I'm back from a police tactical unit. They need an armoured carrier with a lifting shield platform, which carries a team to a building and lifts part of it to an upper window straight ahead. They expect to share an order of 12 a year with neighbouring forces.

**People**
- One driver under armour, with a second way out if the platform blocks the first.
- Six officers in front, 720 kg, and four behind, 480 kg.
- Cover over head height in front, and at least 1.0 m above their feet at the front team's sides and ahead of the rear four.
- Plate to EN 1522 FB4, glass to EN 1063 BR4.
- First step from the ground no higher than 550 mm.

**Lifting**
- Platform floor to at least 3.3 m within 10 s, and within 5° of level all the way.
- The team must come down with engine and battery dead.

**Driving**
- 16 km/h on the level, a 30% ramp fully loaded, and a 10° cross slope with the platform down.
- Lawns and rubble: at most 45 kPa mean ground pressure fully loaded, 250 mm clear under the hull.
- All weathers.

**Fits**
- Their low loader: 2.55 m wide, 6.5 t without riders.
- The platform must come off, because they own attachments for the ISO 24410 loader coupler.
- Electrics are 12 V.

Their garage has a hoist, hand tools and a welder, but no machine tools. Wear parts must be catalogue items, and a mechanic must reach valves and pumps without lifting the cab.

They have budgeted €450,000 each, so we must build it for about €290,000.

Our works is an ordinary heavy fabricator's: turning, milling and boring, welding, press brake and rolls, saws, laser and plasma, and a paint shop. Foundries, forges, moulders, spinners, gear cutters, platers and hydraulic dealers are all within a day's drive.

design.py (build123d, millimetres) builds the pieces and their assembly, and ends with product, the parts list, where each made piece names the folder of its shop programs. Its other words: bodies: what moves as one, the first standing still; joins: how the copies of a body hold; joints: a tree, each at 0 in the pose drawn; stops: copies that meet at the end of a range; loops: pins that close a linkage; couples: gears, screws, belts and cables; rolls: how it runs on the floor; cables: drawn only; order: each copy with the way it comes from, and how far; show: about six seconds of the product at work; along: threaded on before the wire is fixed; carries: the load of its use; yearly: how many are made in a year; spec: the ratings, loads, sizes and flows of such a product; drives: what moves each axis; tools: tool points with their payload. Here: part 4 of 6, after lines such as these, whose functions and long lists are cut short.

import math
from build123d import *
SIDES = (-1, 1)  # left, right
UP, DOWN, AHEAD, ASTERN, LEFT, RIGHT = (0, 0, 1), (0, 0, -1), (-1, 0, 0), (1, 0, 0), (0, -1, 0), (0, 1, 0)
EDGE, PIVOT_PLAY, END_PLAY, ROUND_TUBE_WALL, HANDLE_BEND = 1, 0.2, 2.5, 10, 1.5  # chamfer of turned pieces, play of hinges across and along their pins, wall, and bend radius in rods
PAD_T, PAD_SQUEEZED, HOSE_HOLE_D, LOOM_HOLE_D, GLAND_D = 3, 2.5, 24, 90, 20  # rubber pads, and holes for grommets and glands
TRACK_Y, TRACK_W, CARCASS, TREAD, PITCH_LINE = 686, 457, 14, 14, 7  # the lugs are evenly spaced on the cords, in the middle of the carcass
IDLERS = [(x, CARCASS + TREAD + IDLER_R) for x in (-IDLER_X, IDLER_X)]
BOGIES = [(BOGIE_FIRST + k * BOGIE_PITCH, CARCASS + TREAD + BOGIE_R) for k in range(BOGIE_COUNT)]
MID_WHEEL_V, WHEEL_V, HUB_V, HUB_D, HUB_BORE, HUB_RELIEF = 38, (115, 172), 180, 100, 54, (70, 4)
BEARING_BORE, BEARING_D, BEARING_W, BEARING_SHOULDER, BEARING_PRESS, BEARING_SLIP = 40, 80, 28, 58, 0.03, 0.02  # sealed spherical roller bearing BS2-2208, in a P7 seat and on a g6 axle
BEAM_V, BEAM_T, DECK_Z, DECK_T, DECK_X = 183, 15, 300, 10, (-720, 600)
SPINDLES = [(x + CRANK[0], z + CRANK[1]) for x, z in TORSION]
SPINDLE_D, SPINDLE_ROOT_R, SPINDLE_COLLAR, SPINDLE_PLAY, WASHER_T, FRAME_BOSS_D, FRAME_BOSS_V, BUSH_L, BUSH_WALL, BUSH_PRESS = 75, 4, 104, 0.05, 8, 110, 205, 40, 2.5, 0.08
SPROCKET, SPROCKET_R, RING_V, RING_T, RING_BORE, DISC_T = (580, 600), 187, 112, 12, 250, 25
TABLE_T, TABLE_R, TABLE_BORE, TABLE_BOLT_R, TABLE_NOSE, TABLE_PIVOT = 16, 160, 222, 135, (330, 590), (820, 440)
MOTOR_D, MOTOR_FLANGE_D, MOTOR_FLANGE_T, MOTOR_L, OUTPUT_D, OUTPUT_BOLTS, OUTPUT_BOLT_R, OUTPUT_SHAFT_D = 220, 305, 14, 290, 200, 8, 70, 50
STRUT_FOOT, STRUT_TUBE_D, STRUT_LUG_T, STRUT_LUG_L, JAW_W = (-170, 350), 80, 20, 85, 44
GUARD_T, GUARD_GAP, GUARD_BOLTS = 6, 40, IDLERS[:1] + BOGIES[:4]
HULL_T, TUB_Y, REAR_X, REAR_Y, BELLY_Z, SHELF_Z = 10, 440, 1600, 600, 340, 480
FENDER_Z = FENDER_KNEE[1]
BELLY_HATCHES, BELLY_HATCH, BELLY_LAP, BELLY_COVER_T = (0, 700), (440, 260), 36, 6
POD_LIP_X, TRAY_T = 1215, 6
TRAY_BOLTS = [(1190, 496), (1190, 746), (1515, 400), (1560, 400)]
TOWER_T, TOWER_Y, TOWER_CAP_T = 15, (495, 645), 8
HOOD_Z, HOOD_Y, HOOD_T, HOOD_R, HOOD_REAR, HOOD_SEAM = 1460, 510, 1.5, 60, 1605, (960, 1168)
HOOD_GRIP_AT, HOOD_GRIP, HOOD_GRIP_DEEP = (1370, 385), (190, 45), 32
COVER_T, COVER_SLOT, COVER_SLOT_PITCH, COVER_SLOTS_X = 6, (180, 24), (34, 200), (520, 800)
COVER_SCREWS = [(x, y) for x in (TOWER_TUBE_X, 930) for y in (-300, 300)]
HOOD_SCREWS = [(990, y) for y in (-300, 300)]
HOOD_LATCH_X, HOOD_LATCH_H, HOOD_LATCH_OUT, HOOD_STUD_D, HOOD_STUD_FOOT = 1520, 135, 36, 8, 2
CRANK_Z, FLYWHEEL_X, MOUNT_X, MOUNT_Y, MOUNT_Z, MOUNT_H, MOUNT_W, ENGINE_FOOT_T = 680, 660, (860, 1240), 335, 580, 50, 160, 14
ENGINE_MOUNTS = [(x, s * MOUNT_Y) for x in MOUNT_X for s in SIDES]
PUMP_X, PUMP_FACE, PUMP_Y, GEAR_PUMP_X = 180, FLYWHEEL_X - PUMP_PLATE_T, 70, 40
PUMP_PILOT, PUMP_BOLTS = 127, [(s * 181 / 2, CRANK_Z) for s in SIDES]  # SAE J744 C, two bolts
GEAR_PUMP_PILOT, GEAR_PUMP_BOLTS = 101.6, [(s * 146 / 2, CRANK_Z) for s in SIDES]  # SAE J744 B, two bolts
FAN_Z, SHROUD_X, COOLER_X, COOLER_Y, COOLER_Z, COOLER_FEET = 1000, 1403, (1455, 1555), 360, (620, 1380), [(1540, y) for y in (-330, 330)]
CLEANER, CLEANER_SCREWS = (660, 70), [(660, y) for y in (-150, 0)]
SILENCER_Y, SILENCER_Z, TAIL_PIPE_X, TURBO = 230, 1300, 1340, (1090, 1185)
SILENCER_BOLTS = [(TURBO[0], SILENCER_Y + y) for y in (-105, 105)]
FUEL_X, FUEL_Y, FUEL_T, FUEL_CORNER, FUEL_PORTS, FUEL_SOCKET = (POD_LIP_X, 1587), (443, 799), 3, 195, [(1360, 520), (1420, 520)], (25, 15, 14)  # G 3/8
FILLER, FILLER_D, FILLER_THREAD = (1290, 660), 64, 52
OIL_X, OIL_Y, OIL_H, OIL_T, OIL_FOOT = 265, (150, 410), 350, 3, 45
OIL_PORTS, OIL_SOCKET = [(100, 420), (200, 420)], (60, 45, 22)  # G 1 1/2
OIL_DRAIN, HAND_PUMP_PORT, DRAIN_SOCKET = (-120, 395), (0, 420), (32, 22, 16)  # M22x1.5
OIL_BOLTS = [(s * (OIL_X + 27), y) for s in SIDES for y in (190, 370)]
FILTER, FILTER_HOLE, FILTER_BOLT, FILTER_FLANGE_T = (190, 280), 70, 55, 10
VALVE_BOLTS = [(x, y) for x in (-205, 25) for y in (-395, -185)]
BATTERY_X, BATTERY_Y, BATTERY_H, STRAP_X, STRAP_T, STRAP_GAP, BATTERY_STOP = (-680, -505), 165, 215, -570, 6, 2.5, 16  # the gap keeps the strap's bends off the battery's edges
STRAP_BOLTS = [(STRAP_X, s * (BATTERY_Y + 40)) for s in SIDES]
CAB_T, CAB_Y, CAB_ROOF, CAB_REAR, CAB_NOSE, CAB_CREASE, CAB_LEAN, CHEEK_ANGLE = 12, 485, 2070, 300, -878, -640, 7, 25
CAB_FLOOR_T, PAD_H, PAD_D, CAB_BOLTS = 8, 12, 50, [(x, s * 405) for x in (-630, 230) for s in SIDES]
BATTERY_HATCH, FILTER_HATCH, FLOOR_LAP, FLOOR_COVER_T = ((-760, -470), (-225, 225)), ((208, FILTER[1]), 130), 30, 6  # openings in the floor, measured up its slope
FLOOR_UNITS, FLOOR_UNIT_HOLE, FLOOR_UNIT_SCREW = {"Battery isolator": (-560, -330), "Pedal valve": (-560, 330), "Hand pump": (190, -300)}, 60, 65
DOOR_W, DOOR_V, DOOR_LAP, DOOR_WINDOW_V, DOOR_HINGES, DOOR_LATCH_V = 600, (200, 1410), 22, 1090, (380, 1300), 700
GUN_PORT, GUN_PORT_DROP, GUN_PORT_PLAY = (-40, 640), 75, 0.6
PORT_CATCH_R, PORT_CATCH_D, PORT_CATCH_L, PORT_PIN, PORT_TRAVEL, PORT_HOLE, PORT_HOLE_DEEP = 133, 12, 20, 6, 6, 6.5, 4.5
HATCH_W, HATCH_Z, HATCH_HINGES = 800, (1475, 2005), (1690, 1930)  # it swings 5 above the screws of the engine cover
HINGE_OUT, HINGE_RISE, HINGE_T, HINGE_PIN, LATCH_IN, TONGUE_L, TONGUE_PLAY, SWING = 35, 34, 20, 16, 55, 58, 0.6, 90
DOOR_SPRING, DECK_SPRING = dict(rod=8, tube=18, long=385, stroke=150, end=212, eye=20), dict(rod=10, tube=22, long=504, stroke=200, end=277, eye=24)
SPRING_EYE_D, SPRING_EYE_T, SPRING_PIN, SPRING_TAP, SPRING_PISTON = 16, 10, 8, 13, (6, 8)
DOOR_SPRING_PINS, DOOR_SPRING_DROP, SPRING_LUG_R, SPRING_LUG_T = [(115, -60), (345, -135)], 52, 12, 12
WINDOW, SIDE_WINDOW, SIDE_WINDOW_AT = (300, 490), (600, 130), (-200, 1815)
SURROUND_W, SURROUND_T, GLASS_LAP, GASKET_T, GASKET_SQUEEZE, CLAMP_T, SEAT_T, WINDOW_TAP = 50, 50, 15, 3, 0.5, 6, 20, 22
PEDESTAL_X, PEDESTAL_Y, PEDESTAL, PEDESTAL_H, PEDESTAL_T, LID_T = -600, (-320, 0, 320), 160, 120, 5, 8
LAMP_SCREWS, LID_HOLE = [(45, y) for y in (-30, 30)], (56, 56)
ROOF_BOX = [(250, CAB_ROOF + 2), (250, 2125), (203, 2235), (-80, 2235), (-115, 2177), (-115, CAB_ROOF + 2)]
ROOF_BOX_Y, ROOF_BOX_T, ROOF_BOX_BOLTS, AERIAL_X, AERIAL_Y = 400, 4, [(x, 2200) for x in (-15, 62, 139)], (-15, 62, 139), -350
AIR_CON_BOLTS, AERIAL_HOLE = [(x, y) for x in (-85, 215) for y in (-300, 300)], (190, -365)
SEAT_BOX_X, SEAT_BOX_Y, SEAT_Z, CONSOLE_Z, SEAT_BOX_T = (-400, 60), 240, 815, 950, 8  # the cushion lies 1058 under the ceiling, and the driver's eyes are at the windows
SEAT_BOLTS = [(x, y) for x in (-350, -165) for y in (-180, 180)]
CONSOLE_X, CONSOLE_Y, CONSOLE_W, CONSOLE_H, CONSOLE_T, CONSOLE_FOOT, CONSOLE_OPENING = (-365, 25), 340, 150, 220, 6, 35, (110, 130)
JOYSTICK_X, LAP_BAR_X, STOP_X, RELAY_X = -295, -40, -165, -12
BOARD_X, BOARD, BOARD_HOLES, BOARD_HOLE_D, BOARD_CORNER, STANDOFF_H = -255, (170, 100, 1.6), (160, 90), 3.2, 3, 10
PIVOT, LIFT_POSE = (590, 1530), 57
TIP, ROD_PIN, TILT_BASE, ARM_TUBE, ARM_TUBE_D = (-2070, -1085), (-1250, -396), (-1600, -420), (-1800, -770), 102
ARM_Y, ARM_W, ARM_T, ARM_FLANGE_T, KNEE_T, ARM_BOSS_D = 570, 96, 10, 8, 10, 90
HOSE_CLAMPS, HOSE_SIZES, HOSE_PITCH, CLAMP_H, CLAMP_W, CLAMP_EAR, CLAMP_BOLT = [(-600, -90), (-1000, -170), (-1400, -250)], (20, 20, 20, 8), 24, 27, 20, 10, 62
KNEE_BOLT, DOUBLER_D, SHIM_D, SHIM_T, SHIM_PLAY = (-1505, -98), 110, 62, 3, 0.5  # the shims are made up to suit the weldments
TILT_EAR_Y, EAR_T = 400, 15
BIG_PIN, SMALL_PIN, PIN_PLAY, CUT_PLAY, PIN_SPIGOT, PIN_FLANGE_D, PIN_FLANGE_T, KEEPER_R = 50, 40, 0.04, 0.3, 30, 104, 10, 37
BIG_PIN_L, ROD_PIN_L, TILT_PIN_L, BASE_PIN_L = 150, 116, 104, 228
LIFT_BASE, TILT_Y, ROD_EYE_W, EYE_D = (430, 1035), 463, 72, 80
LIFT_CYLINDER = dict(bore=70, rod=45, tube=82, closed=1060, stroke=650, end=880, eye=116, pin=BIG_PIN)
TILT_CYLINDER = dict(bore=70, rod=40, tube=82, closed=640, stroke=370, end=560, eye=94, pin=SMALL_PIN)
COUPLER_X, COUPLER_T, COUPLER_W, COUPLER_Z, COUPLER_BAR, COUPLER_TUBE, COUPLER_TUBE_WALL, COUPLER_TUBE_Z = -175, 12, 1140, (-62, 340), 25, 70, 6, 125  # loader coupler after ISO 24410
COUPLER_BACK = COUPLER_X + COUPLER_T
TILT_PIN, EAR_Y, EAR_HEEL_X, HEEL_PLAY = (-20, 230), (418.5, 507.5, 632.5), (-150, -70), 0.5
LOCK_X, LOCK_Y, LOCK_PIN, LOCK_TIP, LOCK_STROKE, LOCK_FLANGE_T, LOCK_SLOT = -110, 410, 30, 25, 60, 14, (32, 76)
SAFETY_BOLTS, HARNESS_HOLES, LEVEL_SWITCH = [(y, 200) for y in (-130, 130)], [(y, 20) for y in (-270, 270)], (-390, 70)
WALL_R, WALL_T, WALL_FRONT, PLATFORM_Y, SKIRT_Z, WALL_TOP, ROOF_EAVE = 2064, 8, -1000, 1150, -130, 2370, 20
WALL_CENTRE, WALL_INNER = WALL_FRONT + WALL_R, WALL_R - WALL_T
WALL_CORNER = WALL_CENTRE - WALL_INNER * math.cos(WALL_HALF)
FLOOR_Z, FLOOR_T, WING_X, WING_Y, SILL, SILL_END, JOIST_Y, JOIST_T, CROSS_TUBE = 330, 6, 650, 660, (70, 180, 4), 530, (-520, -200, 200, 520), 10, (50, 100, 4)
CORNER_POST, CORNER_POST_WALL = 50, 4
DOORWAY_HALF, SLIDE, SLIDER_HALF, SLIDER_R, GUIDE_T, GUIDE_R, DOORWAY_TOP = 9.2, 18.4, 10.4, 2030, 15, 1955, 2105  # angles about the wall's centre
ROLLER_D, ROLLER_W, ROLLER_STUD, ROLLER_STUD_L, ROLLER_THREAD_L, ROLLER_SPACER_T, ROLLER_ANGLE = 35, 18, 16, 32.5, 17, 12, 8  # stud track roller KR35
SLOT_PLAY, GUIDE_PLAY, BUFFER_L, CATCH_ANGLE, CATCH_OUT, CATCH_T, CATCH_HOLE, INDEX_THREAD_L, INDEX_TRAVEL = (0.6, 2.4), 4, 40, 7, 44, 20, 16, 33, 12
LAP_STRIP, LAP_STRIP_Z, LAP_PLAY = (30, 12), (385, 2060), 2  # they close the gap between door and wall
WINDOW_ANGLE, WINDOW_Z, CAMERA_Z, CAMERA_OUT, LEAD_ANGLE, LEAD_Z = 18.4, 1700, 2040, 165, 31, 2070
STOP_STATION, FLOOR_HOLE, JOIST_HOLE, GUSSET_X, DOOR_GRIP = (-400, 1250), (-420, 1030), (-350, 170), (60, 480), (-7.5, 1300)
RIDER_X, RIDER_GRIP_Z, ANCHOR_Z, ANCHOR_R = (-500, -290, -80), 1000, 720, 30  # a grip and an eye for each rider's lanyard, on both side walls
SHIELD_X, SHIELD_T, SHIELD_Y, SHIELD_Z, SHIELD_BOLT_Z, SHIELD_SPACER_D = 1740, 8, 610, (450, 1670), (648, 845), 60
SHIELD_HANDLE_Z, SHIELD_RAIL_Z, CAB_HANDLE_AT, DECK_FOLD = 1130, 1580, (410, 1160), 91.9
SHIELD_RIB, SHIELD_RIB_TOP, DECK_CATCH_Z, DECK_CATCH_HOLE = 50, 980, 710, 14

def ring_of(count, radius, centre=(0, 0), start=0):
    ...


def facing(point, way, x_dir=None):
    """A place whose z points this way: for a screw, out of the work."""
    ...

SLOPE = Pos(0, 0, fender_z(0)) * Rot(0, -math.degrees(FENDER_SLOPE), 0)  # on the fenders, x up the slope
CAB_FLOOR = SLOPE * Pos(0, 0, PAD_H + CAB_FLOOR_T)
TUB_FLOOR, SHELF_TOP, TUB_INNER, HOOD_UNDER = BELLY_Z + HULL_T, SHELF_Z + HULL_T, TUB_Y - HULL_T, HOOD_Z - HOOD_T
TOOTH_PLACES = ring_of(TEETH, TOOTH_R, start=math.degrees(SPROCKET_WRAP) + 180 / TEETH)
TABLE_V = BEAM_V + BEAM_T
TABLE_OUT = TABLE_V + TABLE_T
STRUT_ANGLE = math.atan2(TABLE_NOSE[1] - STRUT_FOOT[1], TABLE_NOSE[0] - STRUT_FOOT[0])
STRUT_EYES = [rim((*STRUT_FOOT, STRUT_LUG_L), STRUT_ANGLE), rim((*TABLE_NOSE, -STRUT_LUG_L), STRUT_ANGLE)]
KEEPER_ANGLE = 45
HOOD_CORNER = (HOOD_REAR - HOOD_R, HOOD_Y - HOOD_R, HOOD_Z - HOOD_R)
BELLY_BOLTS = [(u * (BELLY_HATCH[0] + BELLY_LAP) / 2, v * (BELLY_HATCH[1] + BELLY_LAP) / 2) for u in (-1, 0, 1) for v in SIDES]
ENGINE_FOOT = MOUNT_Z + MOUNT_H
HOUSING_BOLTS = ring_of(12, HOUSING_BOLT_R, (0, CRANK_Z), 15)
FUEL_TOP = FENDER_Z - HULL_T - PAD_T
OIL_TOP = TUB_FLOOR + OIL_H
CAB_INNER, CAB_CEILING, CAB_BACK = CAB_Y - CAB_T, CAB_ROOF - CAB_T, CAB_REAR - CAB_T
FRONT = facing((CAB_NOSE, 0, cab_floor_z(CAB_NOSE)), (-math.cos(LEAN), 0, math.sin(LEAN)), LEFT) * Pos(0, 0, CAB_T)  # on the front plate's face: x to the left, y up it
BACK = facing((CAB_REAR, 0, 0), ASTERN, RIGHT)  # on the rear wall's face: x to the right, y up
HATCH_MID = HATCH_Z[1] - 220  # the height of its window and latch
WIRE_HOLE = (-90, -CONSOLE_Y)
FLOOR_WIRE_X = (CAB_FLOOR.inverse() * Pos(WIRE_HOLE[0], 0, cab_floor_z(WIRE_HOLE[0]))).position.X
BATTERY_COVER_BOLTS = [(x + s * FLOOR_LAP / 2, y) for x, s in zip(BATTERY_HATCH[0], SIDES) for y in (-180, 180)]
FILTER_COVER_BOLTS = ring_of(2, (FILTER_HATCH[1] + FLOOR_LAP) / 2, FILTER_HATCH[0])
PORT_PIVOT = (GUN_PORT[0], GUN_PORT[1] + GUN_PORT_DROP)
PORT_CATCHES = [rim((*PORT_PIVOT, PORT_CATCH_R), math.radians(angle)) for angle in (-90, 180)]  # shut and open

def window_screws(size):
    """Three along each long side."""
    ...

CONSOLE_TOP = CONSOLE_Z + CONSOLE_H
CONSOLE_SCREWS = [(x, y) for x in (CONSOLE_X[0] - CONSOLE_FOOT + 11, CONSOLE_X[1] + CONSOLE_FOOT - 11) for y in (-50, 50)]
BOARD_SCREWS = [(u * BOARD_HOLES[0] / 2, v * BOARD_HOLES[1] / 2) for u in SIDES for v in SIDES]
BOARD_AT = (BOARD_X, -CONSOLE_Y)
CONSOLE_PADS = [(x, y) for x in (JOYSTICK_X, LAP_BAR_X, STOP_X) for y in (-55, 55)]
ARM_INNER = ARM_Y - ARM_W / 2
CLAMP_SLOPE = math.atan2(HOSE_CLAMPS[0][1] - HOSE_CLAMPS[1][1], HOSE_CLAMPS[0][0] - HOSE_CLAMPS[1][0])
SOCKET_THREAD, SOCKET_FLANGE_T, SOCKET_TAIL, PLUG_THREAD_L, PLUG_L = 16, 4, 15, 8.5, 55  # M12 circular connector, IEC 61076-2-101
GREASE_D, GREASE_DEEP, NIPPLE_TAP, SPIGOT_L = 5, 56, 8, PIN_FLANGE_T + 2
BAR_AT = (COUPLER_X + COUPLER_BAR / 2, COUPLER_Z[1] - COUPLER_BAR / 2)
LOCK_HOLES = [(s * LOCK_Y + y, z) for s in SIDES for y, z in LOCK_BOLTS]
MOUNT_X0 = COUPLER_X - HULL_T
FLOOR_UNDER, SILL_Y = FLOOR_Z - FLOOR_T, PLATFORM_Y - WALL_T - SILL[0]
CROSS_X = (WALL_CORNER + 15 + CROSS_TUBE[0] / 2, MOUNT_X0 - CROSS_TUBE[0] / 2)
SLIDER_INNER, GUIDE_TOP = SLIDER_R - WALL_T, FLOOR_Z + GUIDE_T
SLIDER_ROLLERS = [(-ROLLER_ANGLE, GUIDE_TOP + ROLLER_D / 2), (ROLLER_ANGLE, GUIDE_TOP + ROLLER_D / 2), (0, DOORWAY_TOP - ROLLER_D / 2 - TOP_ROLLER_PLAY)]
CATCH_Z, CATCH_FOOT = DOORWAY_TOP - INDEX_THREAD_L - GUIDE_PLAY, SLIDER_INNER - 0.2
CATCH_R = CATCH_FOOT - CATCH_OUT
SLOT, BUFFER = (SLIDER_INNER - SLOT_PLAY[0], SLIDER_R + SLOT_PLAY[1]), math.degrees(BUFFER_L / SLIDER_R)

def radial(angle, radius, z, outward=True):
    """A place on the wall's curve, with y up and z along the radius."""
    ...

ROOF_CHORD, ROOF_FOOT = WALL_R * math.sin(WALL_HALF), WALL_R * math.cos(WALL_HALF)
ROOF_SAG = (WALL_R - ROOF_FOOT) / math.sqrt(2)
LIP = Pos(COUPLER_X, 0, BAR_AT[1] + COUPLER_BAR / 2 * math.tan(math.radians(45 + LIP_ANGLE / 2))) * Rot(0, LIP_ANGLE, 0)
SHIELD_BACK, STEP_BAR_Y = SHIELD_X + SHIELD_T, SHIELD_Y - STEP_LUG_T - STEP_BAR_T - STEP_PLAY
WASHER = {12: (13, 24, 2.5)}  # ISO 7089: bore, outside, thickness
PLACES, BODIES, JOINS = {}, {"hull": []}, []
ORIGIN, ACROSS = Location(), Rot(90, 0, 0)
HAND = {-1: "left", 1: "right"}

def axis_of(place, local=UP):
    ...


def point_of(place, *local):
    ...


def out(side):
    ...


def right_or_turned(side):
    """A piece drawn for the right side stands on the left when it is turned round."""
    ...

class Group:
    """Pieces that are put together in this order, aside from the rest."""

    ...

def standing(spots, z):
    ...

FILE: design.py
def fit_power_unit(work):
    work.put("Engine mount", standing(ENGINE_MOUNTS, MOUNT_Z), travel=60)
    work.put("Lock nut M12", [facing((*at, MOUNT_Z - HULL_T), DOWN) for at in ENGINE_MOUNTS], travel=40)
    unit = Group("power unit")
    unit.put("Diesel engine", ORIGIN)
    unit.put("Pump plate", ORIGIN, AHEAD)
    unit.bolts(10, 35, [facing((PUMP_FACE, *at), AHEAD) for at in HOUSING_BOLTS])
    unit.put("Tandem pump", ORIGIN, AHEAD)
    unit.bolts(16, 45, [facing((PUMP_FACE - 20, *at), AHEAD) for at in PUMP_BOLTS])
    unit.put("Gear pump", ORIGIN, AHEAD)
    unit.bolts(12, 35, [facing((PUMP_X - 15, *at), AHEAD) for at in GEAR_PUMP_BOLTS])
    work.take(unit, path=[(0, 0, 40), (-1150, 0, 0), (0, 0, 1300)])
    work.bolts(12, 25, standing(ENGINE_MOUNTS, ENGINE_FOOT + ENGINE_FOOT_T))
    work.put("Silencer", ORIGIN, UP, 500)
    work.put("Wedge washer", standing(SILENCER_BOLTS, TURBO[1] + 10), travel=30)
    work.bolts(10, 25, standing(SILENCER_BOLTS, TURBO[1] + 12), dry=True)
    work.put("Cooler", ORIGIN, step={"path": [(23, 0, 0), (0, 0, 1200)]})
    work.bolts(10, 20, [facing((*at, SHELF_Z), DOWN) for at in COOLER_FEET])


def fit_tanks(work):
    tank = Group("oil tank")
    top = tank.put("Oil tank top", ORIGIN)
    trough = tank.put("Oil tank trough", ORIGIN, DOWN, 400, weld=top)
    tank.put("Oil tank side", ORIGIN, RIGHT, weld=top + trough)
    tank.put("Oil socket", [facing((x, OIL_Y[0], z), LEFT) for x, z in OIL_PORTS], travel=40, weld=trough)
    drain, suction = (facing((x, OIL_Y[0], z), LEFT) for x, z in (OIL_DRAIN, HAND_PUMP_PORT))
    tank.put("Drain socket", [drain, suction], travel=40, weld=trough)
    tank.put("Drain plug", drain, travel=30)
    tank.put("Filter flange", Pos(*FILTER, OIL_TOP), weld=top)
    tank.put("Return filter", Pos(*FILTER, OIL_TOP + FILTER_FLANGE_T))
    tank.bolts(6, 16, [Pos(FILTER[0], FILTER[1] + s * FILTER_BOLT, OIL_TOP + FILTER_FLANGE_T + 8) for s in SIDES])
    work.take(tank, path=[(0, -40, 0), (0, 0, 1300)])
    work.bolts(10, 16, standing(OIL_BOLTS, TUB_FLOOR + OIL_T))
    work.put("Valve bank", ORIGIN, step={"path": [(0, 60, 0), (0, 0, 1300)]})
    work.bolts(10, 25, standing(VALVE_BOLTS, TUB_FLOOR + 12), path=[(0, 0, 200), (0, 100, 0), (0, 0, 1000)])
    work.put("Battery", ORIGIN, UP, 600)
    strap = Group("battery strap")
    band = strap.put("Battery strap", ORIGIN)
    strap.put("Rubber pad", facing((STRAP_X, 0, TUB_FLOOR + BATTERY_H + PAD_SQUEEZED), DOWN), glue=band)
    work.take(strap, UP, 600)
    work.bolts(10, 16, standing(STRAP_BOLTS, TUB_FLOOR + STRAP_T))
    for s in SIDES:
        tank = Group(f"{HAND[s]} fuel tank")
        back = tank.put(f"{HAND[s].title()} fuel tank back", ORIGIN)
        middle = Pos(0, 0, (FUEL_TOP + SHELF_Z) / 2) * Rot(90 - 90 * s, 0, 0)
        wall = tank.put("Fuel tank wall", middle, out(s), 400, weld=back)
        tank.put("Fuel tank front", middle, AHEAD, weld=back + wall)
        tank.put("Filler neck", Pos(FILLER[0], s * FILLER[1], FUEL_TOP), weld=back)
        tank.put("Fuel socket", [facing((x, s * FUEL_Y[0], z), out(-s)) for x, z in FUEL_PORTS], travel=30, weld=back)
        for (x, y, z), way, face in (((1400, 570, FUEL_TOP), UP, back), ((1450, FUEL_Y[0], 780), out(-s), back), ((1300, FUEL_Y[1], 700), out(s), wall), ((FUEL_X[1], 520, 560), ASTERN, wall)):
            tank.put("Rubber pad", facing((x, s * y, z), way), travel=20, glue=face)
        work.take(tank, DOWN, 600)
        work.put("Pod tray", Pos(0, 0, SHELF_Z - TRAY_T / 2) * Rot(90 - 90 * s, 0, 0), DOWN, 100)
        work.bolts(10, 16, [facing((x, s * y, SHELF_Z - TRAY_T), DOWN) for x, y in TRAY_BOLTS])
        work.put("Filler cap", Pos(FILLER[0], s * FILLER[1], FENDER_Z), travel=60)


def roller_name(side, k):
    return f"{HAND[side]} roller {k + 1}"


TYRES = {}

def fit_undercarriage(work, s):
    at = lambda spot, v, way=None: facing((spot[0], s * (TRACK_Y + v), spot[1]), out(s * (way or math.copysign(1, v))), ASTERN)
    plane = lambda v: Pos(0, s * (TRACK_Y + v), 0)
    frame, sprocket = Group(f"{HAND[s]} undercarriage"), f"{HAND[s]} sprocket"
    along_strut = lambda spot, turned=0: plane(0) * Pos(spot[0], 0, spot[1]) * Rot(0, turned - math.degrees(STRUT_ANGLE), 0)
    tube = frame.put("Frame tube", at(STRUT_FOOT, 0))
    frame.put("Strut lug", along_strut(STRUT_FOOT), out(s), weld=tube)
    deck = frame.put("Track deck", plane(0), DOWN, weld=tube)
    for t in SIDES:
        beam = frame.put("Track beam", plane(t * (BEAM_V + BEAM_T / 2)), out(s * t), weld=deck + tube)
        for spindle in SPINDLES:
            seat = at(spindle, t * (FRAME_BOSS_V - BUSH_L))
            frame.put("Spindle bush", seat, travel=60, press=frame.put("Frame boss", seat, travel=60, weld=beam))
    for k, centre in enumerate(IDLERS + BOGIES):
        roller = Group(roller_name(s, k), roller_name(s, k))
        wheels = TYRES[roller.name] = roller.put("Idler roller" if centre in IDLERS else "Bogie roller", at(centre, 0))
        for t in SIDES:
            seat = at(centre, t * (HUB_V - BEARING_W / 2))
            roller.put("Roller bearing outer", seat, travel=60, press=wheels)
            roller.put("Roller bearing inner", seat, on="hull", together=True)
            if t < 0:
                roller.put("Axle tube", at(centre, 0), travel=400, on="hull")
            roller.put("Bearing spacer", at(centre, t * HUB_V), travel=20, on="hull")
        frame.take(roller, DOWN, 400)
    frame.put("Roller axle", [at(centre, 0) for centre in IDLERS[1:] + BOGIES], travel=420)

    table = Group(f"{HAND[s]} drive table")
    inboard = table.put("Table plate", plane(-TABLE_V - TABLE_T / 2))
    tube = table.put("Table tube", at(TABLE_NOSE, 0), weld=inboard)
    table.put("Strut lug", along_strut(TABLE_NOSE, 180), out(s), weld=tube)
    table.put("Table plate", plane(TABLE_V + TABLE_T / 2), out(s), weld=tube)
    cage, pins = Group(sprocket, sprocket), [(SPROCKET[0] + x, SPROCKET[1] + z) for x, z in TOOTH_PLACES]
    hub = Pos(SPROCKET[0], 0, SPROCKET[1])
    disc = cage.put("Sprocket disc", hub * plane(RING_V + DISC_T / 2))
    cage.put("Sprocket pin", [at(pin, 0) for pin in pins], out(-s), 40, weld=disc)
    cage.put("Sprocket sleeve", [at(pin, 0) for pin in pins], out(-s))  # each also turns freely on its pin
    cage.put("Sprocket ring", hub * plane(-RING_V - RING_T / 2), out(-s), 60)
    cage.put("Lock nut M20", [at(pin, -RING_V - RING_T) for pin in pins], travel=40)
    table.take(cage, UP, 420)
    motor = table.put("Track motor", at(SPROCKET, -TABLE_OUT, 1), out(-s), 480)
    shaft = table.put("Track motor output", at(SPROCKET, -TABLE_OUT, 1), on=sprocket, together=True)
    table.bolts(16, 30, [at(spot, -TABLE_OUT - MOTOR_FLANGE_T) for spot in ring_of(6, TABLE_BOLT_R, SPROCKET)])
    table.put("Mud flap", at(SPROCKET, TUB_Y + 1 - TRACK_Y, 1), out(-s), 100, press=motor)
    table.bolts(16, 45, [at(spot, RING_V + DISC_T) for spot in ring_of(OUTPUT_BOLTS, OUTPUT_BOLT_R, SPROCKET)], sprocket)
    table.put("Outboard bearing", at(SPROCKET, TABLE_OUT), travel=80)
    table.put("Outboard bearing inner", at(SPROCKET, TABLE_OUT), on=sprocket, together=True, press=shaft)  # its two set screws hold it on the shaft
    table.bolts(16, 30, [at(spot, TABLE_OUT + MOTOR_FLANGE_T) for spot in ring_of(6, TABLE_BOLT_R, SPROCKET)])
    frame.take(table, UP, 400)
    for t in SIDES:
        frame.bolts(20, 60, at(TABLE_PIVOT, t * TABLE_OUT), dry=True)
        frame.put("Lock nut M20", at(TABLE_PIVOT, t * BEAM_V, -t), travel=50)
    frame.put("Turnbuckle", along_strut(STRUT_EYES[0]), travel=200)
    frame.bolts(20, 80, [at(spot, JAW_W / 2) for spot in STRUT_EYES], dry=True)
    frame.put("Lock nut M20", [at(spot, -JAW_W / 2) for spot in STRUT_EYES], travel=50)
    # The endless track goes on while the front idler, still without its axle, is pushed 80 mm aft: that gives 160 mm of slack
    frame.put("Track", plane(0), step={"in_place": "wound"})
    frame.put("Roller axle", at(IDLERS[0], 0), travel=420)
    for t in SIDES:
        ends = [at(centre, t * TABLE_V) for centre in IDLERS + BOGIES if t < 0 or centre not in GUARD_BOLTS]
        frame.put("Axle washer", ends, travel=40)
        frame.bolts(16, 30, [end * Pos(0, 0, WASHER_T) for end in ends])
    work.take(frame, out(s), 560)
    work.put("Spindle washer", [at(spindle, FRAME_BOSS_V + 0.5) for spindle in SPINDLES], travel=40)
    work.bolts(16, 30, [at(spindle, FRAME_BOSS_V + 0.5 + WASHER_T) for spindle in SPINDLES])
    work.put("Guard spacer", [at(centre, TABLE_V) for centre in GUARD_BOLTS], travel=60)
    work.put("Track guard", plane(TABLE_V + GUARD_GAP + GUARD_T / 2), out(s), 60)
    work.bolts(16, 70, [at(centre, TABLE_V + GUARD_GAP + GUARD_T) for centre in GUARD_BOLTS])


def glaze(work, seat, size, kind="Window"):
    pane = Group(f"pane {sum(len(PLACES.get(name, [])) for name in ('Window glass', 'Side window glass')) + 1}", work.body)
    pane.put(f"{kind} glass", seat)
    pane.put(f"{kind} gasket", seat, step={"in_place": "wound"})  # stretched round the edge of the glass
    work.take(pane, **work.way_in(seat.position, axis_of(seat), 80))
    work.put(f"{kind} clamp", seat * Pos(0, 0, SURROUND_T), travel=40)
    work.bolts(8, 20, [seat * Pos(*at, SURROUND_T + CLAMP_T) for at in window_screws(size)])


# name: the wall's face, the door's width, the heights of its hinges and of its latch, and its window
DOORS = {"cab door": (FRONT, DOOR_W, DOOR_HINGES, DOOR_LATCH_V, Pos(0, DOOR_WINDOW_V, CAB_T)),
         "hatch": (BACK, HATCH_W, HATCH_HINGES, HATCH_MID, Pos(0, HATCH_MID, CAB_T) * Rot(0, 0, 90))}


def hinge_place(name, height):
    wall, width, *_ = DOORS[name]
    return wall * Pos(-width / 2 - HINGE_OUT, height, HINGE_RISE)


def lug_places(name, rise=0):
    """The door stands on the lower lug; the upper one only guides it."""
    return [hinge_place(name, v - HINGE_T - k * END_PLAY + rise) for k, v in enumerate(DOORS[name][2])]


def latch_place(name):
    wall, width, _, height, _ = DOORS[name]
    return wall * Pos(width / 2 - LATCH_IN, height, CAB_T)


def spring_pins(name):
    """The middles of the gas spring's eyes, on the door and on the wall; y points up the wall."""
    top = (DOOR_V if name == "cab door" else HATCH_Z)[1]
    return [hinge_place(name, top - DOOR_SPRING_DROP + SPRING_EYE_T / 2) * Pos(u, 0, w) for u, w in DOOR_SPRING_PINS]


GAS_SPRINGS = []


def fit_gas_spring(work, kind, name, size, ends, bodies, axis, step):
    """ends and bodies: first for the tube, then for the rod."""
    heading = ends[1] - ends[0]
    place = facing(ends[0], heading.cross(Vector(axis)), heading)
    tube = work.put(f"{kind} tube", place, on=f"{name} tube", step=step)
    rod = work.put(f"{kind} rod", place * Pos(heading.length - size["long"] + size["stroke"], 0, 0), on=f"{name} rod", together=True)
    GAS_SPRINGS.append((name, size, ends, bodies, axis, rod + tube))


GUN_PORT_PIVOT = FRONT * Pos(*PORT_PIVOT, CAB_T - 25.25)
PORT_CATCH = FRONT * facing((*PORT_CATCHES[0], PORT_HOLE_DEEP - 0.5 - PORT_CATCH_L - PORT_TRAVEL), DOWN)


def hang_door(work, name, plate):
    wall, _, hinges, _, window = DOORS[name]
    work.put(f"{name.split()[-1].title()} seal", wall, travel=40, glue=plate)
    door = Group(name, name)
    leaf = door.put(name.capitalize(), wall)
    door.put("Hinge strap", [hinge_place(name, v) for v in hinges], weld=leaf)
    door.put("Window surround", wall * window, weld=leaf)
    pins = spring_pins(name)
    door.put("Spring lug", pins[0] * Pos(0, -SPRING_EYE_T / 2), axis_of(wall, DOWN), 40, weld=leaf)
    door.put("Latch body", latch_place(name), travel=80)
    handle = door.put("Latch handle", latch_place(name), on=f"{name} latch", together=True)
    if wall is FRONT:
        inward = GUN_PORT_PIVOT * Rot(180, 0, 0)
        door.put("Shoulder screw 16x25", GUN_PORT_PIVOT, travel=60)
        door.put("Gun port cover", wall * Pos(*GUN_PORT, -CAB_T - GUN_PORT_PLAY), axis_of(inward), 60, on="gun port")
        door.put("Washer M12", inward, travel=30)
        door.put("Lock nut M12", inward * Pos(0, 0, WASHER[12][2]), travel=30)
        door.put("Thin nut M12x1.5", wall * facing((*PORT_CATCHES[0], -CAB_T - GUN_PORT_PLAY), DOWN), travel=30, on="gun port")
        door.put("Port bolt", PORT_CATCH, travel=40, on="gun port")
        door.put("Port plunger", PORT_CATCH, on="port catch", together=True)
    work.take(door, axis_of(wall), 300)
    work.put("Shoulder screw 16x25, thread lock", [lug * Rot(-90, 0, 0) for lug in lug_places(name, HINGE_T / 2)], travel=60)

    def by_the_window(middle, *first):
        """Tongue and gas spring go in through the window, before it is glazed."""
        aim = window.position - sum(map(Vector, first), (wall.inverse() * Pos(middle)).position)
        return {"path": [axis_of(wall, move) for move in (*first, (0, aim.Y, 0), (aim.X, 0, 0), (0, 0, 500)) if any(round(step) for step in move)]}

    latch = latch_place(name)  # the tongue's set screw holds it on the square
    work.put("Latch tongue", latch, on=f"{name} latch", step=by_the_window(latch.position, (0, 0, -40), (-60, 0, 0)), press=handle)
    ends = [pin.position for pin in pins]
    fit_gas_spring(work, "Door spring", f"{name} spring", DOOR_SPRING, ends, (name, "hull"), axis_of(wall, RIGHT), by_the_window((ends[0] + ends[1]) / 2, (0, 0, -50)))
    work.put("Shoulder screw 8x10, thread lock", pins[0] * facing((0, -SPRING_EYE_T / 2, 0), RIGHT), on=name, step=by_the_window(ends[0], (0, 24, 0), (0, 0, -40)))
    work.put("Shoulder screw 8x10, thread lock", pins[1] * facing((0, SPRING_EYE_T / 2, 0), LEFT), step=by_the_window(ends[1], (0, -24, 0)))
    work.body = name
    glaze(work, wall * window, WINDOW)
    work.body = "hull"


def fit_control(work, piece, place):
    work.put(piece, place, travel=100 if piece == "Joystick" else 30)
    if piece == "Stop station":
        work.put("Stop button", place, on=f"stop button {len(PLACES[piece])}", together=True)
    lift = axis_of(place, (0, 0, 240 if piece == "Joystick" else 140))
    work.bolts(6, 12, [place * Pos(0, y, 5) for _, y in CONSOLE_PADS[:2]], path=work.onward and [lift, (45, 0, 0), *work.onward(place.position)])


def fit_lamp(work, piece, place):
    work.put(piece, place, travel=60)
    work.bolts(8, 16, [place * Pos(*at, 5) for at in LAMP_SCREWS])


def through_doorway(start):
    return [move for move in ((0, 0, max(0, 1050 - start.Z)), (0, -60 - start.Y, 0), (0, 0, min(0, 1500 - start.Z)), (-1300, 0, 0)) if any(move)]


def floor_unit(piece):
    return CAB_FLOOR * Pos(*FLOOR_UNITS[piece])


def fit_cab(work):
    cab = Group("cab")
    floor = cab.put("Cab floor", SLOPE)
    seat_box = cab.put("Seat box", ORIGIN, UP, weld=floor)
    shelves = [cab.put(f"{HAND[s].title()} console shelf", ORIGIN, UP, weld=floor + seat_box) for s in SIDES]
    walls, windows = [], [facing((SIDE_WINDOW_AT[0], s * CAB_INNER, SIDE_WINDOW_AT[1]), out(-s), ASTERN) for s in SIDES]
    for s, window, shelf in zip(SIDES, windows, shelves):
        walls += cab.put("Cab side", Pos(0, s * (CAB_Y - CAB_T / 2), 0), out(s), weld=floor + shelf)
        cab.put("Side window surround", window, travel=100, weld=walls[-1:])
        crease = Pos(CAB_CREASE, s * CAB_INNER, 0) * Rot(0, 0, 180 + s * CHEEK_ANGLE)
        walls += cab.put("Cab cheek", crease * Pos(0, -s * CAB_T / 2, 0), UP, 1700, weld=floor + walls[-1:])
    front = cab.put("Cab front", FRONT, weld=floor + walls[1::2])
    roof = cab.put("Cab roof", ORIGIN, (1, 0, 1), weld=floor + walls + front)
    cab.put("Cab handle", [FRONT * Pos(s * CAB_HANDLE_AT[0], CAB_HANDLE_AT[1]) for s in SIDES], weld=front)
    for name, plate in zip(DOORS, (front, roof)):
        cab.put("Hinge lug", lug_places(name), weld=plate)
        cab.put("Spring bracket", spring_pins(name)[1] * Pos(0, SPRING_EYE_T / 2), step={"path": [axis_of(DOORS[name][0], move) for move in ((0, -200, 0), (0, 0, 400))]}, weld=plate)
    cab.put("Air baffle", ORIGIN, step={"path": [(0, 0, -250), (500, 0, 0)]}, weld=roof)
    for y in PEDESTAL_Y:
        pedestal = cab.put("Lamp pedestal", Pos(PEDESTAL_X, y, CAB_ROOF), weld=roof)
        cab.put("Pedestal lid", Pos(PEDESTAL_X, y, CAB_ROOF + PEDESTAL_H), weld=pedestal)
    cab.put("Cable gland", [Pos(*AERIAL_HOLE, CAB_ROOF), *(Pos(PEDESTAL_X + LID_HOLE[0], y + LID_HOLE[1], CAB_ROOF + PEDESTAL_H + LID_T) for y in PEDESTAL_Y)], travel=20)
    cab.put("Loom grommet", [CAB_FLOOR * facing((FLOOR_WIRE_X, s * WIRE_HOLE[1], -CAB_FLOOR_T), DOWN) for s in SIDES], travel=30, press=floor)
    cab.onward = through_doorway
    for y in PEDESTAL_Y:
        cab.put("Hose grommet", facing((PEDESTAL_X, y, CAB_CEILING), DOWN), travel=30, press=roof)
    cab.put("Battery cover", CAB_FLOOR, step={"path": [(0, 0, 450), (-900, 0, 0)]})
    cab.put("Filter cover", CAB_FLOOR, step={"path": [(0, 0, 250), (0, -FILTER[1], 0), (-1400, 0, 0)]})
    for places in (BATTERY_COVER_BOLTS, FILTER_COVER_BOLTS):
        for at in places:
            cab.bolts(8, 16, CAB_FLOOR * Pos(*at, FLOOR_COVER_T))
    for s, shelf in zip(SIDES, shelves):
        cab.put("Loom grommet", Pos(WIRE_HOLE[0], s * CONSOLE_Y, CONSOLE_Z), travel=30, press=shelf)
    for piece in FLOOR_UNITS:
        cab.put(piece, floor_unit(piece), travel=70)
        for at in ring_of(2, FLOOR_UNIT_SCREW):
            place = floor_unit(piece) * Pos(*at, 8)
            cab.bolts(8, 16, place, path=[axis_of(SLOPE, (0, 0, 160)), (0, -math.copysign(80, place.position.Y), 0), *through_doorway(Vector(0, math.copysign(240, place.position.Y), place.position.Z + 150))])
    for window in windows:
        glaze(cab, window, SIDE_WINDOW, "Side window")
    fit_control(cab, "Safety relay", Pos(RELAY_X, -CONSOLE_Y, CONSOLE_Z))
    board = Pos(*BOARD_AT, CONSOLE_Z + STANDOFF_H)
    cab.put("Board standoff", [board * Pos(*at, -STANDOFF_H) for at in BOARD_SCREWS], travel=20)
    cab.put("Interlock board", board, travel=40)
    cab.put("Board screw, nylon patch", [board * Pos(*at, BOARD[2]) for at in BOARD_SCREWS], travel=20)
    for s, controls in zip(SIDES, (("Joystick", "Engine panel"), ("Joystick", "Screen", "Stop station"))):
        cab.put("Console", Pos(0, s * CONSOLE_Y, 0), step={"path": [(0, 0, 130), (0, -s * CONSOLE_Y, 0), (-1300, 0, 0)]})
        cab.bolts(6, 12, [Pos(x, y + s * CONSOLE_Y, CONSOLE_Z + CONSOLE_T) for x, y in CONSOLE_SCREWS])
        for piece, x in zip(controls, (JOYSTICK_X, STOP_X, LAP_BAR_X)):
            fit_control(cab, piece, Pos(x, s * CONSOLE_Y, CONSOLE_TOP))
    cab.put("Seat", ORIGIN, step={"from": AHEAD, "travel": 1300})
    cab.bolts(8, 16, standing(SEAT_BOLTS, SEAT_Z + 6), path=[(0, 0, 22), (-1100, 0, 0)])
    cab.put("Lap bar", Pos(LAP_BAR_X, -CONSOLE_Y, CONSOLE_TOP), step={"path": [(0, 0, 30), (0, 150, 0), (-1300, 0, 0)]})
    cab.bolts(6, 12, [Pos(LAP_BAR_X, y - CONSOLE_Y, CONSOLE_TOP + 5) for _, y in CONSOLE_PADS[:2]], path=[(0, 0, 350), (0, 280, 0), (-1300, 0, 0)])
    cab.onward = None
    for y in PEDESTAL_Y:
        fit_lamp(cab, "Work lamp" if y else "Camera", Pos(PEDESTAL_X, y, CAB_ROOF + PEDESTAL_H + LID_T))
    cab.put("Air conditioner", ORIGIN, UP)
    cab.bolts(10, 16, standing(AIR_CON_BOLTS, CAB_ROOF + 6))
    box = Group("roof box")
    shell = box.put("Roof box", ORIGIN)
    for s in SIDES:
        box.put("Roof box end", Pos(0, s * (ROOF_BOX_Y - ROOF_BOX_T / 2), 0), out(s), weld=shell)
    box.put("Aerial", [Pos(x, AERIAL_Y, ROOF_BOX[2][1]) for x in AERIAL_X], travel=30)
    box.put("Lock nut M6", [facing((x, AERIAL_Y, ROOF_BOX[2][1] - ROOF_BOX_T), DOWN) for x in AERIAL_X], travel=30)
    cab.take(box, UP, 250)
    for s in SIDES:
        cab.bolts(8, 12, [facing((x, s * ROOF_BOX_Y, z), out(s)) for x, z in ROOF_BOX_BOLTS])
    work.take(cab, UP, 1200)
    for x, y in CAB_BOLTS:  # the front ones come in by the doorway, the rear ones by the hatch
        place = CAB_FLOOR * Pos(x, y)
        work.bolts(12, 25, place, path=[axis_of(SLOPE, (0, 0, 45)), (0, 0, 1660 - place.position.Z), (0, -0.4 * y if x < 0 else -0.2 * y, 0), (math.copysign(600, x), 0, 0)])
    for name, plate in zip(DOORS, (front, roof)):
        hang_door(work, name, plate)


def fit_covers(work):
    cover = Group("engine cover")
    cover.put("Engine cover", ORIGIN)
    cover.put("Air cleaner", ORIGIN, DOWN)
    cover.bolts(8, 16, standing(CLEANER_SCREWS, HOOD_UNDER + COVER_T))
    work.take(cover, path=[(0, 0, 8), (110, 0, 0), (0, 0, 500)])  # its front edge slides in under the hatch
    work.bolts(8, 16, standing(COVER_SCREWS, HOOD_UNDER + COVER_T))
    hood = Group("hood")
    shell = hood.put("Hood", ORIGIN)
    grille = hood.put("Hood grille", ORIGIN, ASTERN, weld=shell)
    x, y, z = HOOD_CORNER
    hood.put("Hood corner", [Pos(x, s * y, z) * Rot(0, 0, 45 * s - 45) for s in SIDES], UP, 100, weld=shell + grille)
    for s in SIDES:
        hood.put("Hood stud", facing((HOOD_LATCH_X, s * HOOD_Y, FENDER_Z + HOOD_LATCH_H), out(s)), travel=20, weld=shell)
    hood.put("Hood baffle", ORIGIN, AHEAD, 600, weld=shell)
    hood.put("Hood grip", [Pos(HOOD_GRIP_AT[0], s * HOOD_GRIP_AT[1], HOOD_Z) * right_or_turned(s) for s in SIDES], travel=50, snap=shell)
    work.take(hood, UP, 700)
    work.bolts(8, 12, standing(HOOD_SCREWS, HOOD_Z))
    for s in SIDES:
        foot = Pos(HOOD_LATCH_X, s * HOOD_Y, FENDER_Z) * right_or_turned(s)
        work.put("Hood latch", foot, out(s))
        work.bolts(6, 12, foot * Pos(0, HOOD_LATCH_OUT, 5))
    for x in BELLY_HATCHES:
        work.put("Belly cover", Pos(x, 0, BELLY_Z), DOWN, 60)
        work.bolts(10, 16, [facing((x + u, v, BELLY_Z - BELLY_COVER_T), DOWN) for u, v in BELLY_BOLTS])


ARM = Pos(PIVOT[0], 0, PIVOT[1]) * Rot(0, LIFT_POSE, 0)
PLATFORM = Pos((ARM * Pos(TIP[0], 0, TIP[1])).position)
CURVE = PLATFORM * Pos(WALL_CENTRE, 0, 0)
KEEPER_WAY = (math.cos(math.radians(KEEPER_ANGLE)), 0, math.sin(math.radians(KEEPER_ANGLE)))


def fit_pin(work, piece, frame, spot, y, side, on, keeper_way=KEEPER_WAY, **step):
    """A pin with its welded flange, driven in from this side of the face at y, and its keeper screw."""
    seat = frame * facing((spot[0], y, spot[1]), out(side), keeper_way)
    unit = Group(f"pin {len(PLACES.get('Pin flange', [])) + 1}", on)
    unit.put("Pin flange", seat, travel=30, weld=unit.put(piece, seat))
    unit.put("Grease nipple", seat * Pos(0, 0, SPIGOT_L), travel=20)
    work.take(unit, out(side), BASE_PIN_L + 20, **step)
    work.bolts(10, 20, seat * Pos(KEEPER_R, 0, PIN_FLANGE_T), on)


def cylinder_place(base, head):
    """Along the cylinder from its base pin, with its valve side up."""
    heading = (Vector(head) - Vector(base)).normalized()
    return facing(base, heading.cross(Vector(LEFT)), heading), math.dist(base, head)


def cylinder_ends(kind, s):
    if kind == "lift":
        return [LIFT_BASE[0], s * ARM_Y, LIFT_BASE[1]], point_of(ARM, ROD_PIN[0], s * ARM_Y, ROD_PIN[1])
    return point_of(ARM, TILT_BASE[0], s * TILT_Y, TILT_BASE[1]), point_of(PLATFORM, TILT_PIN[0], s * TILT_Y, TILT_PIN[1])


CYLINDERS = {"lift": (LIFT_CYLINDER, "hull", "arms"), "tilt": (TILT_CYLINDER, "arms", "platform")}


def fit_cylinder(work, kind, s):
    place, long = cylinder_place(*cylinder_ends(kind, s))
    work.put(f"{kind.title()} barrel", place, on=f"{HAND[s]} {kind} barrel", travel=300, way=axis_of(place, ASTERN if kind == "lift" else UP))
    work.put(f"{kind.title()} rod", place * Pos(long - CYLINDERS[kind][0]["closed"], 0, 0), on=f"{HAND[s]} {kind} rod", together=True)


def clamp_place(s, spot):
    return ARM * Pos(spot[0], s * ARM_INNER, spot[1]) * Rot(0, -math.degrees(CLAMP_SLOPE), 0) * right_or_turned(-s)


def weld_arms():
    """The holes for the cylinders' pins are bored in line once all the plates are welded."""
    arms, bosses = Group("arms", "arms"), []
    tube = arms.put("Arm tube", ARM * Pos(ARM_TUBE[0], 0, ARM_TUBE[1]) * ACROSS)
    for s in SIDES:
        plane = lambda y: ARM * Pos(0, s * y, 0)
        arms.put("Tilt ear", plane(TILT_EAR_Y + EAR_T / 2), out(s), weld=tube)
        inner = arms.put("Inner arm side", plane(ARM_INNER + ARM_T / 2), out(s), weld=tube)
        arms.put("Pin doubler", [ARM * facing((x, s * ARM_INNER, z), out(-s)) for x, z in (ROD_PIN, TILT_BASE)], travel=40, weld=inner)
        flanges = [arms.put(piece, plane(ARM_Y), out(s), weld=inner)[0] for piece in ("Arm top", "Arm bottom", "Arm shin")]
        outer = arms.put("Outer arm side", plane(ARM_Y + (ARM_W - ARM_T) / 2), out(s), weld=flanges)
        arms.put("Knee plate", plane(ARM_Y + (ARM_W + KNEE_T) / 2), out(s), weld=outer)
        for (x, z), gap in (((0, 0), TOWER_Y[1] - TOWER_Y[0] - 2 * TOWER_T), (TIP, EAR_Y[2] - EAR_Y[1] - EAR_T)):
            for t, side in zip(SIDES, (inner, outer)):
                seat = ARM * facing((x, s * (ARM_Y + t * (gap / 2 - SHIM_PLAY - SHIM_T - BUSH_L)), z), out(s * t))
                bosses.append((seat, arms.put("Arm boss", seat, travel=60, weld=side)))
    for seat, boss in bosses:
        arms.put("Arm bush", seat, travel=60, press=boss)
        arms.put("Arm shim", seat * Pos(0, 0, BUSH_L), travel=20)
    for s in SIDES:
        arms.bolts(10, 16, ARM * facing((KNEE_BOLT[0], s * (ARM_Y + ARM_W / 2 + KNEE_T), KNEE_BOLT[1]), out(s)))
        clamps = [clamp_place(s, spot) for spot in HOSE_CLAMPS]
        arms.put("Hose clamp", clamps, out(-s), 60)
        arms.bolts(8, 20, [clamp * facing((0, CLAMP_EAR, t * CLAMP_BOLT), RIGHT) for clamp in clamps for t in SIDES])
    return arms


def weld_coupler():
    coupler = Group("coupler", "platform")
    face = coupler.put("Coupler face", PLATFORM)
    coupler.put("Coupler bar", PLATFORM * Pos(BAR_AT[0], 0, BAR_AT[1]) * ACROSS, UP, 100, weld=face)
    tube = coupler.put("Coupler tube", PLATFORM * Pos(COUPLER_BACK + COUPLER_TUBE / 2, 0, COUPLER_TUBE_Z) * ACROSS, ASTERN, weld=face)
    for piece, y in zip(("Rod ear", "Coupler ear", "Coupler ear"), EAR_Y):
        coupler.put(piece, [PLATFORM * Pos(0, s * y, 0) for s in SIDES], ASTERN, weld=tube + face * (y < COUPLER_W / 2))
    return coupler


def fit_linkage(work):
    for s in SIDES:
        fit_cylinder(work, "lift", s)
        fit_pin(work, "Pivot pin", ORIGIN, LIFT_BASE, s * TOWER_Y[0], -s, "hull", path=[(0, -s * (BIG_PIN_L + 10), 0), (120, 0, 0), (0, 0, 700)])
    work.take(weld_arms(), (-1, 0, 2), 900)
    for s in SIDES:
        fit_pin(work, "Pivot pin", ORIGIN, PIVOT, s * TOWER_Y[1], s, "hull")
        fit_pin(work, "Rod pin", ARM, ROD_PIN, s * (ARM_Y + ARM_W / 2 + KNEE_T), s, "arms")
    work.take(weld_coupler(), AHEAD, 400)
    for s in SIDES:
        fit_pin(work, "Pivot pin", PLATFORM, (0, 0), s * (EAR_Y[2] + EAR_T / 2), s, "platform", AHEAD)
        fit_cylinder(work, "tilt", s)
        fit_pin(work, "Tilt base pin", ARM, TILT_BASE, s * TILT_EAR_Y, -s, "arms")
        fit_pin(work, "Tilt rod pin", PLATFORM, TILT_PIN, s * (EAR_Y[0] - EAR_T / 2), -s, "platform", AHEAD)


CATCH = CURVE * facing(radial(CATCH_ANGLE, CATCH_R, CATCH_Z).position, DOWN)
HARNESS_SOCKETS = [PLATFORM * facing((COUPLER_X, *at), ASTERN) for at in HARNESS_HOLES]
PLATFORM_STOP = PLATFORM * facing((STOP_STATION[0], WALL_T - PLATFORM_Y, STOP_STATION[1]), RIGHT, ASTERN)
LEVEL_PLACE = PLATFORM * facing((MOUNT_X0, *LEVEL_SWITCH), AHEAD, UP)


def build_sliding_door():
    door, seat = Group("sliding door", "sliding door"), CURVE * radial(0, SLIDER_R + 1 - SEAT_T, WINDOW_Z, False)
    leaf = door.put("Sliding door", CURVE)
    door.put("Window surround", seat, weld=door.put("Window seat", seat, weld=leaf))
    door.put("Grab handle", CURVE * radial(DOOR_GRIP[0], SLIDER_INNER - 0.02, DOOR_GRIP[1], False), weld=leaf)
    door.put("Catch bracket", CURVE * radial(CATCH_ANGLE, CATCH_FOOT, CATCH_Z + CATCH_T / 2, False), weld=leaf)
    door.put("Lap strip", CURVE * radial(SLIDER_HALF - math.degrees(LAP_STRIP[0] / 2 / SLIDER_R), SLIDER_R, 0), travel=40, weld=leaf)
    return door, seat

def fit_platform(work):
    stage = Group("platform", "platform")
    floor = stage.put("Platform floor", PLATFORM)
    cross = stage.put("Cross tube", [PLATFORM * Pos(x, 0, FLOOR_UNDER - CROSS_TUBE[1] / 2) * ACROSS for x in CROSS_X], DOWN, weld=floor)
    joists = stage.put("Joist", [PLATFORM * Pos(0, y, 0) for y in JOIST_Y], DOWN, weld=floor + cross)
    mount = stage.put("Mount plate", PLATFORM, ASTERN, weld=cross[1:] + joists)
    stage.put("Mount lip", PLATFORM * LIP, ASTERN, weld=mount)
    walls = []
    for s in SIDES:
        middle = s * (SILL_Y + SILL[0] / 2)
        sill = stage.put("Sill", PLATFORM * facing((0, middle, FLOOR_UNDER - SILL[1] / 2), ASTERN, RIGHT), DOWN, weld=floor + cross)
        stage.put("Sill tail", PLATFORM * Pos(0, middle, 0), ASTERN, weld=floor + sill)
        stage.put("Wing gusset", [PLATFORM * Pos(x, 0, 0) * right_or_turned(s) for x in GUSSET_X], DOWN, weld=floor + sill)
        walls += stage.put("Side wall", PLATFORM * Pos(0, s * (PLATFORM_Y - WALL_T / 2), 0), out(s), weld=floor + sill)
        stage.put("Grab handle", [PLATFORM * facing((x, s * (PLATFORM_Y - WALL_T), RIDER_GRIP_Z), out(-s), ASTERN) for x in RIDER_X], weld=walls[-1:])
        stage.put("Anchor eye", [PLATFORM * facing((x, s * (PLATFORM_Y - WALL_T), ANCHOR_Z), out(-s), UP) for x in RIDER_X], weld=walls[-1:])
        walls += stage.put("Corner post", PLATFORM * Pos(WALL_CORNER + CORNER_POST / 2, s * (PLATFORM_Y - WALL_T - CORNER_POST / 2), 0), UP, weld=floor + walls[-1:])
    stage.put("Stop pad", PLATFORM_STOP, weld=walls[:1])
    lower = stage.put("Door guide", CURVE * Pos(0, 0, FLOOR_Z), UP, weld=floor)
    door, door_seat = build_sliding_door()
    stage.take(door, UP, 2000)
    upper = stage.put("Door guide", CURVE * Pos(0, 0, DOORWAY_TOP), UP, 200)
    shield, (wide, thick) = Group("front wall", "platform"), LAP_STRIP
    front = shield.put("Front wall", CURVE, weld=floor + walls[::2] + lower + upper)
    shield.put("Lap strip", CURVE * radial(DOORWAY_HALF + math.degrees(wide / 2 / WALL_INNER), math.sqrt(WALL_INNER**2 - wide**2 / 4), 0, False), travel=40, weld=front)
    on_edge = radial(-SLIDER_HALF - math.degrees((LAP_PLAY + thick / 2) / SLIDER_R), WALL_INNER - 0.01, 0, False) * Pos(-thick / 2, 0, wide / 2) * Rot(0, 90, 0)
    shield.put("Lap strip", CURVE * on_edge, ASTERN, 40, weld=front)
    stage.take(shield, AHEAD, 500)
    stage.put("Platform roof", PLATFORM * Pos(WALL_CENTRE - ROOF_FOOT, 0, WALL_TOP) * Rot(0, -45, 0) * Pos(0, 0, ROOF_SAG), UP, 500, weld=front)
    seats = [CURVE * radial(s * WINDOW_ANGLE, WALL_R + 1, WINDOW_Z) for s in SIDES]
    brackets = [CURVE * Rot(0, 0, s * WINDOW_ANGLE) * Pos(-WALL_R, 0, CAMERA_Z) for s in SIDES]
    for seat in seats:
        stage.put("Window surround", seat, weld=stage.put("Window seat", seat, weld=front))
    stage.put("Camera bracket", brackets, AHEAD, weld=front)
    stage.put("Hose grommet", [PLATFORM * Pos(FLOOR_HOLE[0], s * FLOOR_HOLE[1], FLOOR_Z) for s in SIDES], travel=20, press=floor)
    for y, joist in zip(JOIST_Y, joists):
        way = (0, math.copysign(1, y), 0)
        stage.put("Loom grommet", PLATFORM * facing((JOIST_HOLE[0], y + way[1] * JOIST_T / 2, JOIST_HOLE[1]), way), step={"path": [(0, 30 * way[1], 0), (0, 0, -400)]}, press=[joist])
    stage.put("Harness socket", HARNESS_SOCKETS, travel=30)
    for s in SIDES:
        stage.put("Cable gland", CURVE * radial(s * LEAD_ANGLE, WALL_R, LEAD_Z), travel=20)
    for guide, z, way in ((lower, FLOOR_Z, UP), (upper, DOORWAY_TOP, DOWN)):
        stage.put("Door buffer", [CURVE * Pos(0, 0, z) * Rot(0, 0, angle) for angle in (-SLIDER_HALF - BUFFER, SLIDER_HALF + SLIDE)], way, 30, glue=guide)
    for seat, bracket in zip(seats, brackets):
        glaze(stage, seat, WINDOW)
        fit_lamp(stage, "Camera", bracket * Pos(-CAMERA_OUT, 0, 0))
    fit_control(stage, "Stop station", PLATFORM_STOP * Pos(0, 0, JOIST_T))
    fit_control(stage, "Level switch", LEVEL_PLACE)
    stage.body = door.body
    glaze(stage, door_seat, WINDOW)
    for angle, z in SLIDER_ROLLERS:  # the rollers come in through the doorway, spacers and nuts from the riders' side
        behind = CURVE * radial(angle, SLIDER_INNER - 0.06, z, False)
        stage.put("Door roller", CURVE * radial(angle, SLIDER_R, z), travel=80)
        from_inside = {"path": [axis_of(behind, (0, 0, 200)), (0, 0, 1000 - z), (1500, 0, 0)]}
        stage.put("Roller spacer", behind, step=from_inside)
        stage.put("Thin nut M16x1.5, thread lock", behind * Pos(0, 0, ROLLER_SPACER_T), step=from_inside)
    stage.put("Index bolt", CATCH, travel=60)
    stage.put("Index plunger", CATCH, on="door catch", together=True)
    hooking = {"at": point_of(PLATFORM, BAR_AT[0], 0, BAR_AT[1]), "axis": RIGHT, "angle": 15}
    work.take(stage, turn=hooking, path=[(-30, 0, 60), (-900, 0, 20)])
    for s in SIDES:  # the locks are set to the platform's slots
        work.put("Lock cylinder", PLATFORM * Pos(0, s * LOCK_Y, 0), on="platform", step={"path": [(0, 0, 20), (200, 0, 0), (0, 0, -400)]})
        work.put("Lock pin", PLATFORM * Pos(LOCK_X, s * LOCK_Y, 0), on=f"{HAND[s]} lock", together=True)
    work.bolts(10, 25, [PLATFORM * facing((COUPLER_BACK + LOCK_FLANGE_T, *at), ASTERN) for at in LOCK_HOLES], "platform", path=[(200, 0, 0), (0, 0, -600)])
    work.bolts(16, 45, [PLATFORM * facing((COUPLER_BACK, *at), ASTERN) for at in SAFETY_BOLTS], "platform", dry=True)
    work.put("Lock nut M16", [PLATFORM * facing((MOUNT_X0, *at), AHEAD) for at in SAFETY_BOLTS], travel=40, on="platform")
    work.put("Harness plug", [socket * Pos(0, 0, SOCKET_FLANGE_T) for socket in HARNESS_SOCKETS], travel=60, on="platform")


DECK_CATCH = facing((SHIELD_BACK + CATCH_OUT, SHIELD_Y - CATCH_T + INDEX_THREAD_L, DECK_CATCH_Z), RIGHT)
